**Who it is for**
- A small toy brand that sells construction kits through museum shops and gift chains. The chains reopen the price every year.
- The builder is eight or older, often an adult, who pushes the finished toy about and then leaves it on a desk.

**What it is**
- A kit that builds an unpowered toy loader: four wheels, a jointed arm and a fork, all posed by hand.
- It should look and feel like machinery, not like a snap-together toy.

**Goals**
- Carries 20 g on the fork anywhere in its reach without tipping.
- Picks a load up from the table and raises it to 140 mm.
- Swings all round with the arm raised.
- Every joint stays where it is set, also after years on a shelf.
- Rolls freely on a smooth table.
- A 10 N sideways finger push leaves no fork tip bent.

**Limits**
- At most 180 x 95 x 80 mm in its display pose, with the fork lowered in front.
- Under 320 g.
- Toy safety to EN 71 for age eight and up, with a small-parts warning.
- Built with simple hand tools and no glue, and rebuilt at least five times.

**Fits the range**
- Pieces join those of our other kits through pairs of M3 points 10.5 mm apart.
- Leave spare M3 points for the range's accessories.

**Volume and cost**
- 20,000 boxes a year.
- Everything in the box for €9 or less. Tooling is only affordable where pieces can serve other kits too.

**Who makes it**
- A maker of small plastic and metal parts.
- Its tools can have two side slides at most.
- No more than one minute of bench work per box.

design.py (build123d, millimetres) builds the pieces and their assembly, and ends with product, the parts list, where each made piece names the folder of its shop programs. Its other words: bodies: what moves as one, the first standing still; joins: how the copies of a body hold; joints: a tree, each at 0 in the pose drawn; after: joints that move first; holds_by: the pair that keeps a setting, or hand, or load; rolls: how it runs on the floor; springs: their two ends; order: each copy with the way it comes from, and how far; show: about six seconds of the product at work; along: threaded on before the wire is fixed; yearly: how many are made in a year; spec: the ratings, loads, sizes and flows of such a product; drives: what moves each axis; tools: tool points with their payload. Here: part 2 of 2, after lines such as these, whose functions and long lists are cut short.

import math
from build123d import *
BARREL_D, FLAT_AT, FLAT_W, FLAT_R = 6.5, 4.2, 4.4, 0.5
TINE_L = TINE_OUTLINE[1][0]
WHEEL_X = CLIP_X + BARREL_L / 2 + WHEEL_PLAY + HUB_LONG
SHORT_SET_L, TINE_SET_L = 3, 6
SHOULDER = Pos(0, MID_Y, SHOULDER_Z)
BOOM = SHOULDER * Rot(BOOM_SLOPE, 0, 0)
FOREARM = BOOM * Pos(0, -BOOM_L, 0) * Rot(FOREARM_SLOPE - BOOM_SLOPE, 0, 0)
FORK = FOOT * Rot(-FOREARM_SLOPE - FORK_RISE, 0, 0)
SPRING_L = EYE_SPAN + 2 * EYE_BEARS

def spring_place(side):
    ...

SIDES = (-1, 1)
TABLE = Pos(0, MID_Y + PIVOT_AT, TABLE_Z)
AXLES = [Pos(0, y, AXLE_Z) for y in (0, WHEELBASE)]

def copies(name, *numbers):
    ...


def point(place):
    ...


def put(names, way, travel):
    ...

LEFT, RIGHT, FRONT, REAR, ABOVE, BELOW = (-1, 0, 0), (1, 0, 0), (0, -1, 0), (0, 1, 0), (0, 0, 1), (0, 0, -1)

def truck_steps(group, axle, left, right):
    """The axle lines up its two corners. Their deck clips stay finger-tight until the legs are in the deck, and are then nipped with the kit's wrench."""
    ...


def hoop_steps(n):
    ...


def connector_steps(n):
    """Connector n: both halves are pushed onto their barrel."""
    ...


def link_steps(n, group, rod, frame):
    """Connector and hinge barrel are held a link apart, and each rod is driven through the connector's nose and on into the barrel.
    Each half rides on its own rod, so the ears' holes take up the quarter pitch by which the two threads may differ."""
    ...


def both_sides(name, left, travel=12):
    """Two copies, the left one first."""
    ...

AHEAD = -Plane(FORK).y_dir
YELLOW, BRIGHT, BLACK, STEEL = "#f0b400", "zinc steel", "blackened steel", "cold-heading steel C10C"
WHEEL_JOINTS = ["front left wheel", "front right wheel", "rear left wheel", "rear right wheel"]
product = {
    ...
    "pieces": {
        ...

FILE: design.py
        "Tine screw": {"bought": f"ISO4026 M3x{TINE_SET_L}", "finish": BRIGHT},
        "Clip nut": {"bought": "ISO4032 M5", "finish": BRIGHT},
        "Nut": {"bought": "ISO4032 M3", "finish": BRIGHT},
        "Black nut": {"bought": "ISO4035 M3", "finish": BLACK},
        "Wheel nut": {"bought": "ISO4035 M3", "finish": BLACK},
        "Thin nut": {"bought": "ISO4035 M3", "finish": BRIGHT},
        "Elbow nut": {"bought": "ISO4035 M3", "finish": BLACK},
        "Pivot nut": {"bought": "ISO4035 M4", "finish": BRIGHT},
        "Lock nut": {"bought": "ISO10511 M3", "finish": BRIGHT},
        "Pivot lock nut": {"bought": "ISO10511 M4", "finish": BRIGHT},
        "Dome nut": {"bought": "DIN1587 M3", "finish": "chrome"},
        "Washer": {"bought": "ISO7089 M3", "finish": BRIGHT},
        "Pivot washer": {"bought": "ISO7089 M4", "finish": BRIGHT},
        "Post washer": {"bought": "ISO7089 M5", "finish": BRIGHT},
    },
    "bodies": {
        "chassis": ["Centre connector-1"],
        **{name: [f"Wheel-{n}"] for n, name in enumerate(WHEEL_JOINTS, 1)},
        "turret": ["Turntable-1", "Bright barrel-5", "Connector half-1", "Notched half-1", *copies("Mast screw", 1, 2), *copies("Washer", 7, 8), *copies("Disc spring", 7, 8)],
        # Each spring has one loop on the boom and one on the forearm, and is listed with the boom
        "boom": ["Hinge barrel-1", "Spring stud-1", "Bright barrel-6", *copies("Boom rod", 1, 2), *copies("Set screw", 5, 6), "Connector half-2", "Notched half-2",
                 *copies("Washer", 1, 2), *copies("Disc spring", 1, 2), *copies("Lock nut", 1, 2), *copies("Black nut", 1, 2), *copies("Spring", 1, 2)],
        "forearm": ["Hinge barrel-2", "Elbow stud-1", "Spring stud-2", "Bright barrel-7", *copies("Forearm rod", 1, 2), "Connector half-3", "Notched half-3",
                    *copies("Washer", 3, 4, 9, 10), *copies("Disc spring", 3, 4), *copies("Elbow nut", 1, 2), *copies("Lock nut", 3, 4), *copies("Black nut", 3, 4)],
        "fork": ["Fork barrel-1", *copies("Fork sleeve", 1, 2), *copies("Fork screw", 1, 2), *copies("Washer", 5, 6), *copies("Disc spring", 5, 6),
                 *copies("Tine bracket", 1, 2), *copies("Thin nut", 1, 2), *copies("Tine screw", 1, 2)],
    },
    "joins": [*[[f"{half}-{n}", f"Bright barrel-{4 + n}", "press"] for half in ("Connector half", "Notched half") for n in (1, 2, 3)],
              *[["Centre connector-1", sleeve, "press"] for sleeve in copies("Sleeve", 2, 3)],
              ["Axle sleeve-1", "Front axle-1", "press"]],
    "joints": [
        *[{"name": name, "type": "hinge", "on": "chassis", "moves": name, "at": point(place * Pos(side * WHEEL_X, 0, 0)), "axis": RIGHT}
          for name, (place, side) in zip(WHEEL_JOINTS, [(place, side) for place in AXLES for side in SIDES])],
        # A disc spring holds the hub flat between two washers: it tips at 700 N mm, over three times what slips the shoulder
        # Two nuts are jammed on the pivot screw, and the lower one lies in the deck's hexagon, so that the screw stands still
        {"name": "slew", "type": "hinge", "on": "chassis", "moves": "turret", "at": point(TABLE), "axis": ABOVE,
         "after": {"shoulder": 60}, "holds_by": ["Pivot washer-2", "Turntable-1"]},
        {"name": "shoulder", "type": "hinge", "on": "turret", "moves": "boom", "at": point(SHOULDER), "axis": LEFT, "range": [0, 215],
         "holds_by": ["Hinge barrel-1", "Connector half-1"]},
        # The elbow folds either way until the springs are all but slack
        {"name": "elbow", "type": "hinge", "on": "boom", "moves": "forearm", "at": point(FOREARM), "axis": LEFT, "range": [-110, 85],
         "after": {"shoulder": 60}, "holds_by": ["Hinge barrel-2", "Connector half-2"]},
        # Both fork screws press the disc springs; the tine screws then lock them by their shanks
        {"name": "fork tilt", "type": "hinge", "on": "forearm", "moves": "fork", "at": point(FORK), "axis": LEFT, "range": [-126, 63],
         "after": {"shoulder": 40}, "holds_by": ["Fork barrel-1", "Connector half-3"]},
    ],
    "springs": [{"copy": f"Spring-{n}", "from": ["boom", point(spring_place(side))], "to": ["forearm", point(spring_place(side) * Pos(0, 0, SPRING_L))]}
                for n, side in enumerate(SIDES, 1)],
    "rolls": {"along": FRONT, "wheels": [[name, f"Wheel-{n}"] for n, name in enumerate(WHEEL_JOINTS, 1)]},
    "drives": [],  # every axis is moved by hand and kept by friction
    "tools": [{"on": "Tine bracket-1", "at": point(FORK * Pos(0, -FLAT_AT - TINE_L / 2, 0)), "payload_kg": 0.02}],
    "order": [
        {"put": ["Centre connector-1"]},
        put(copies("Sleeve", 2, 3), REAR, 25),
        put("Steady screw-1", BELOW, 25),
        put("Nut-1", ABOVE, 15),
        *truck_steps("front truck", [{"put": ["Front axle-1"]}, put("Axle sleeve-1", LEFT, 45)], 1, 2),
        *truck_steps("rear truck", [{"put": ["Rear axle-1"]}], 3, 4),
        put("@front truck", FRONT, 15),
        {"group": "left side", "steps": [{"put": ["Side connector-1"]}, put("Sleeve-1", REAR, 25)]},
        {"group": "right side", "steps": [{"put": ["Side connector-2"]}, put("Sleeve-4", FRONT, 25)]},
        put("@left side", REAR, 15),
        put("@right side", REAR, 15),
        put("@rear truck", REAR, 15),
        put(copies("Tower screw", *range(1, 9)), ABOVE, 12),
        put(copies("Set screw", 1, 2, 3, 4), BELOW, 5),
        *[put(copies(name, first, first + 2), way, 18) for name in ("Wheel", "Wheel nut", "Dome nut") for first, way in ((1, LEFT), (2, RIGHT))],
        *[step for n in (5, 6) for step in hoop_steps(n)],
        put(copies("Terminal screw", 1, 2, 3, 4), REAR, 6),
        {"group": "mast", "steps": connector_steps(1)},
        {"group": "turret", "steps": [
            {"put": ["Pivot screw-1"]},
            *[put(name, BELOW, 40) for name in ("Pivot spring-1", "Pivot washer-1", "Turntable-1", "Pivot washer-2", "Pivot lock nut-1", "Pivot nut-1", "Pivot nut-2")],
            put("@mast", ABOVE, 15),
            put(copies("Washer", 7, 8), BELOW, 15),
            put(copies("Disc spring", 7, 8), BELOW, 15),
            put(copies("Mast screw", 1, 2), BELOW, 15)]},
        put("@turret", ABOVE, 25),
        *[put(name, BELOW, 15) for name in ("Pivot washer-3", "Pivot spring-2", "Pivot lock nut-2")],
        # As soon as a hinge's stud is in, the link's rods get their last half turn, onto it; two set screws then jam the boom rods' other ends
        link_steps(1, "boom", "Boom rod", BOOM),
        put("@boom", ABOVE, 15),
        put("Spring stud-1", RIGHT, 35),
        *both_sides("Washer", 1), *both_sides("Disc spring", 1), *both_sides("Lock nut", 1),
        put(copies("Set screw", 5, 6), -Plane(BOOM).y_dir, 15),
        link_steps(2, "forearm", "Forearm rod", FOREARM),
        put("@forearm", -Plane(FOREARM).y_dir, 15),
        put("Elbow stud-1", RIGHT, 35),
        *both_sides("Washer", 3), *both_sides("Disc spring", 3), *both_sides("Elbow nut", 1),
        put("Spring stud-2", RIGHT, 35),
        *both_sides("Washer", 9), *both_sides("Lock nut", 3),
        put("Fork barrel-1", AHEAD, 12),
        *both_sides("Washer", 5), *both_sides("Disc spring", 5), *both_sides("Fork sleeve", 1), *both_sides("Fork screw", 1, 25),
        put(copies("Tine bracket", 1, 2), AHEAD, 10),
        put(copies("Thin nut", 1, 2), AHEAD, 20),
        put(copies("Tine screw", 1, 2), AHEAD, 22),
        *both_sides("Spring", 1), *both_sides("Black nut", 1), *both_sides("Black nut", 3),
    ],
    "show": [
        {"move": {"roll": 15, "elbow": -15}, "seconds": 0.7},
        {"move": {"roll": 40}, "seconds": 0.6},
        {"move": {"shoulder": 8, "fork tilt": 8}, "seconds": 0.4},
        {"move": {"shoulder": 72, "elbow": 4, "fork tilt": -74}, "seconds": 1.2},
        {"move": {"slew": 90}, "seconds": 0.9},
        {"move": {"shoulder": 56, "elbow": 15, "fork tilt": -110}, "seconds": 0.8},
        {"move": {"slew": 0}, "seconds": 0.7},
        {"move": {"roll": 0, "shoulder": 0, "elbow": 0, "fork tilt": 0}, "seconds": 1.1},
    ],
    "spec": {"size": [80, 158, 70], "grams": 250, "loads": [{"on": "Tine bracket-1", "newtons": 0.2, "way": BELOW}]},
}
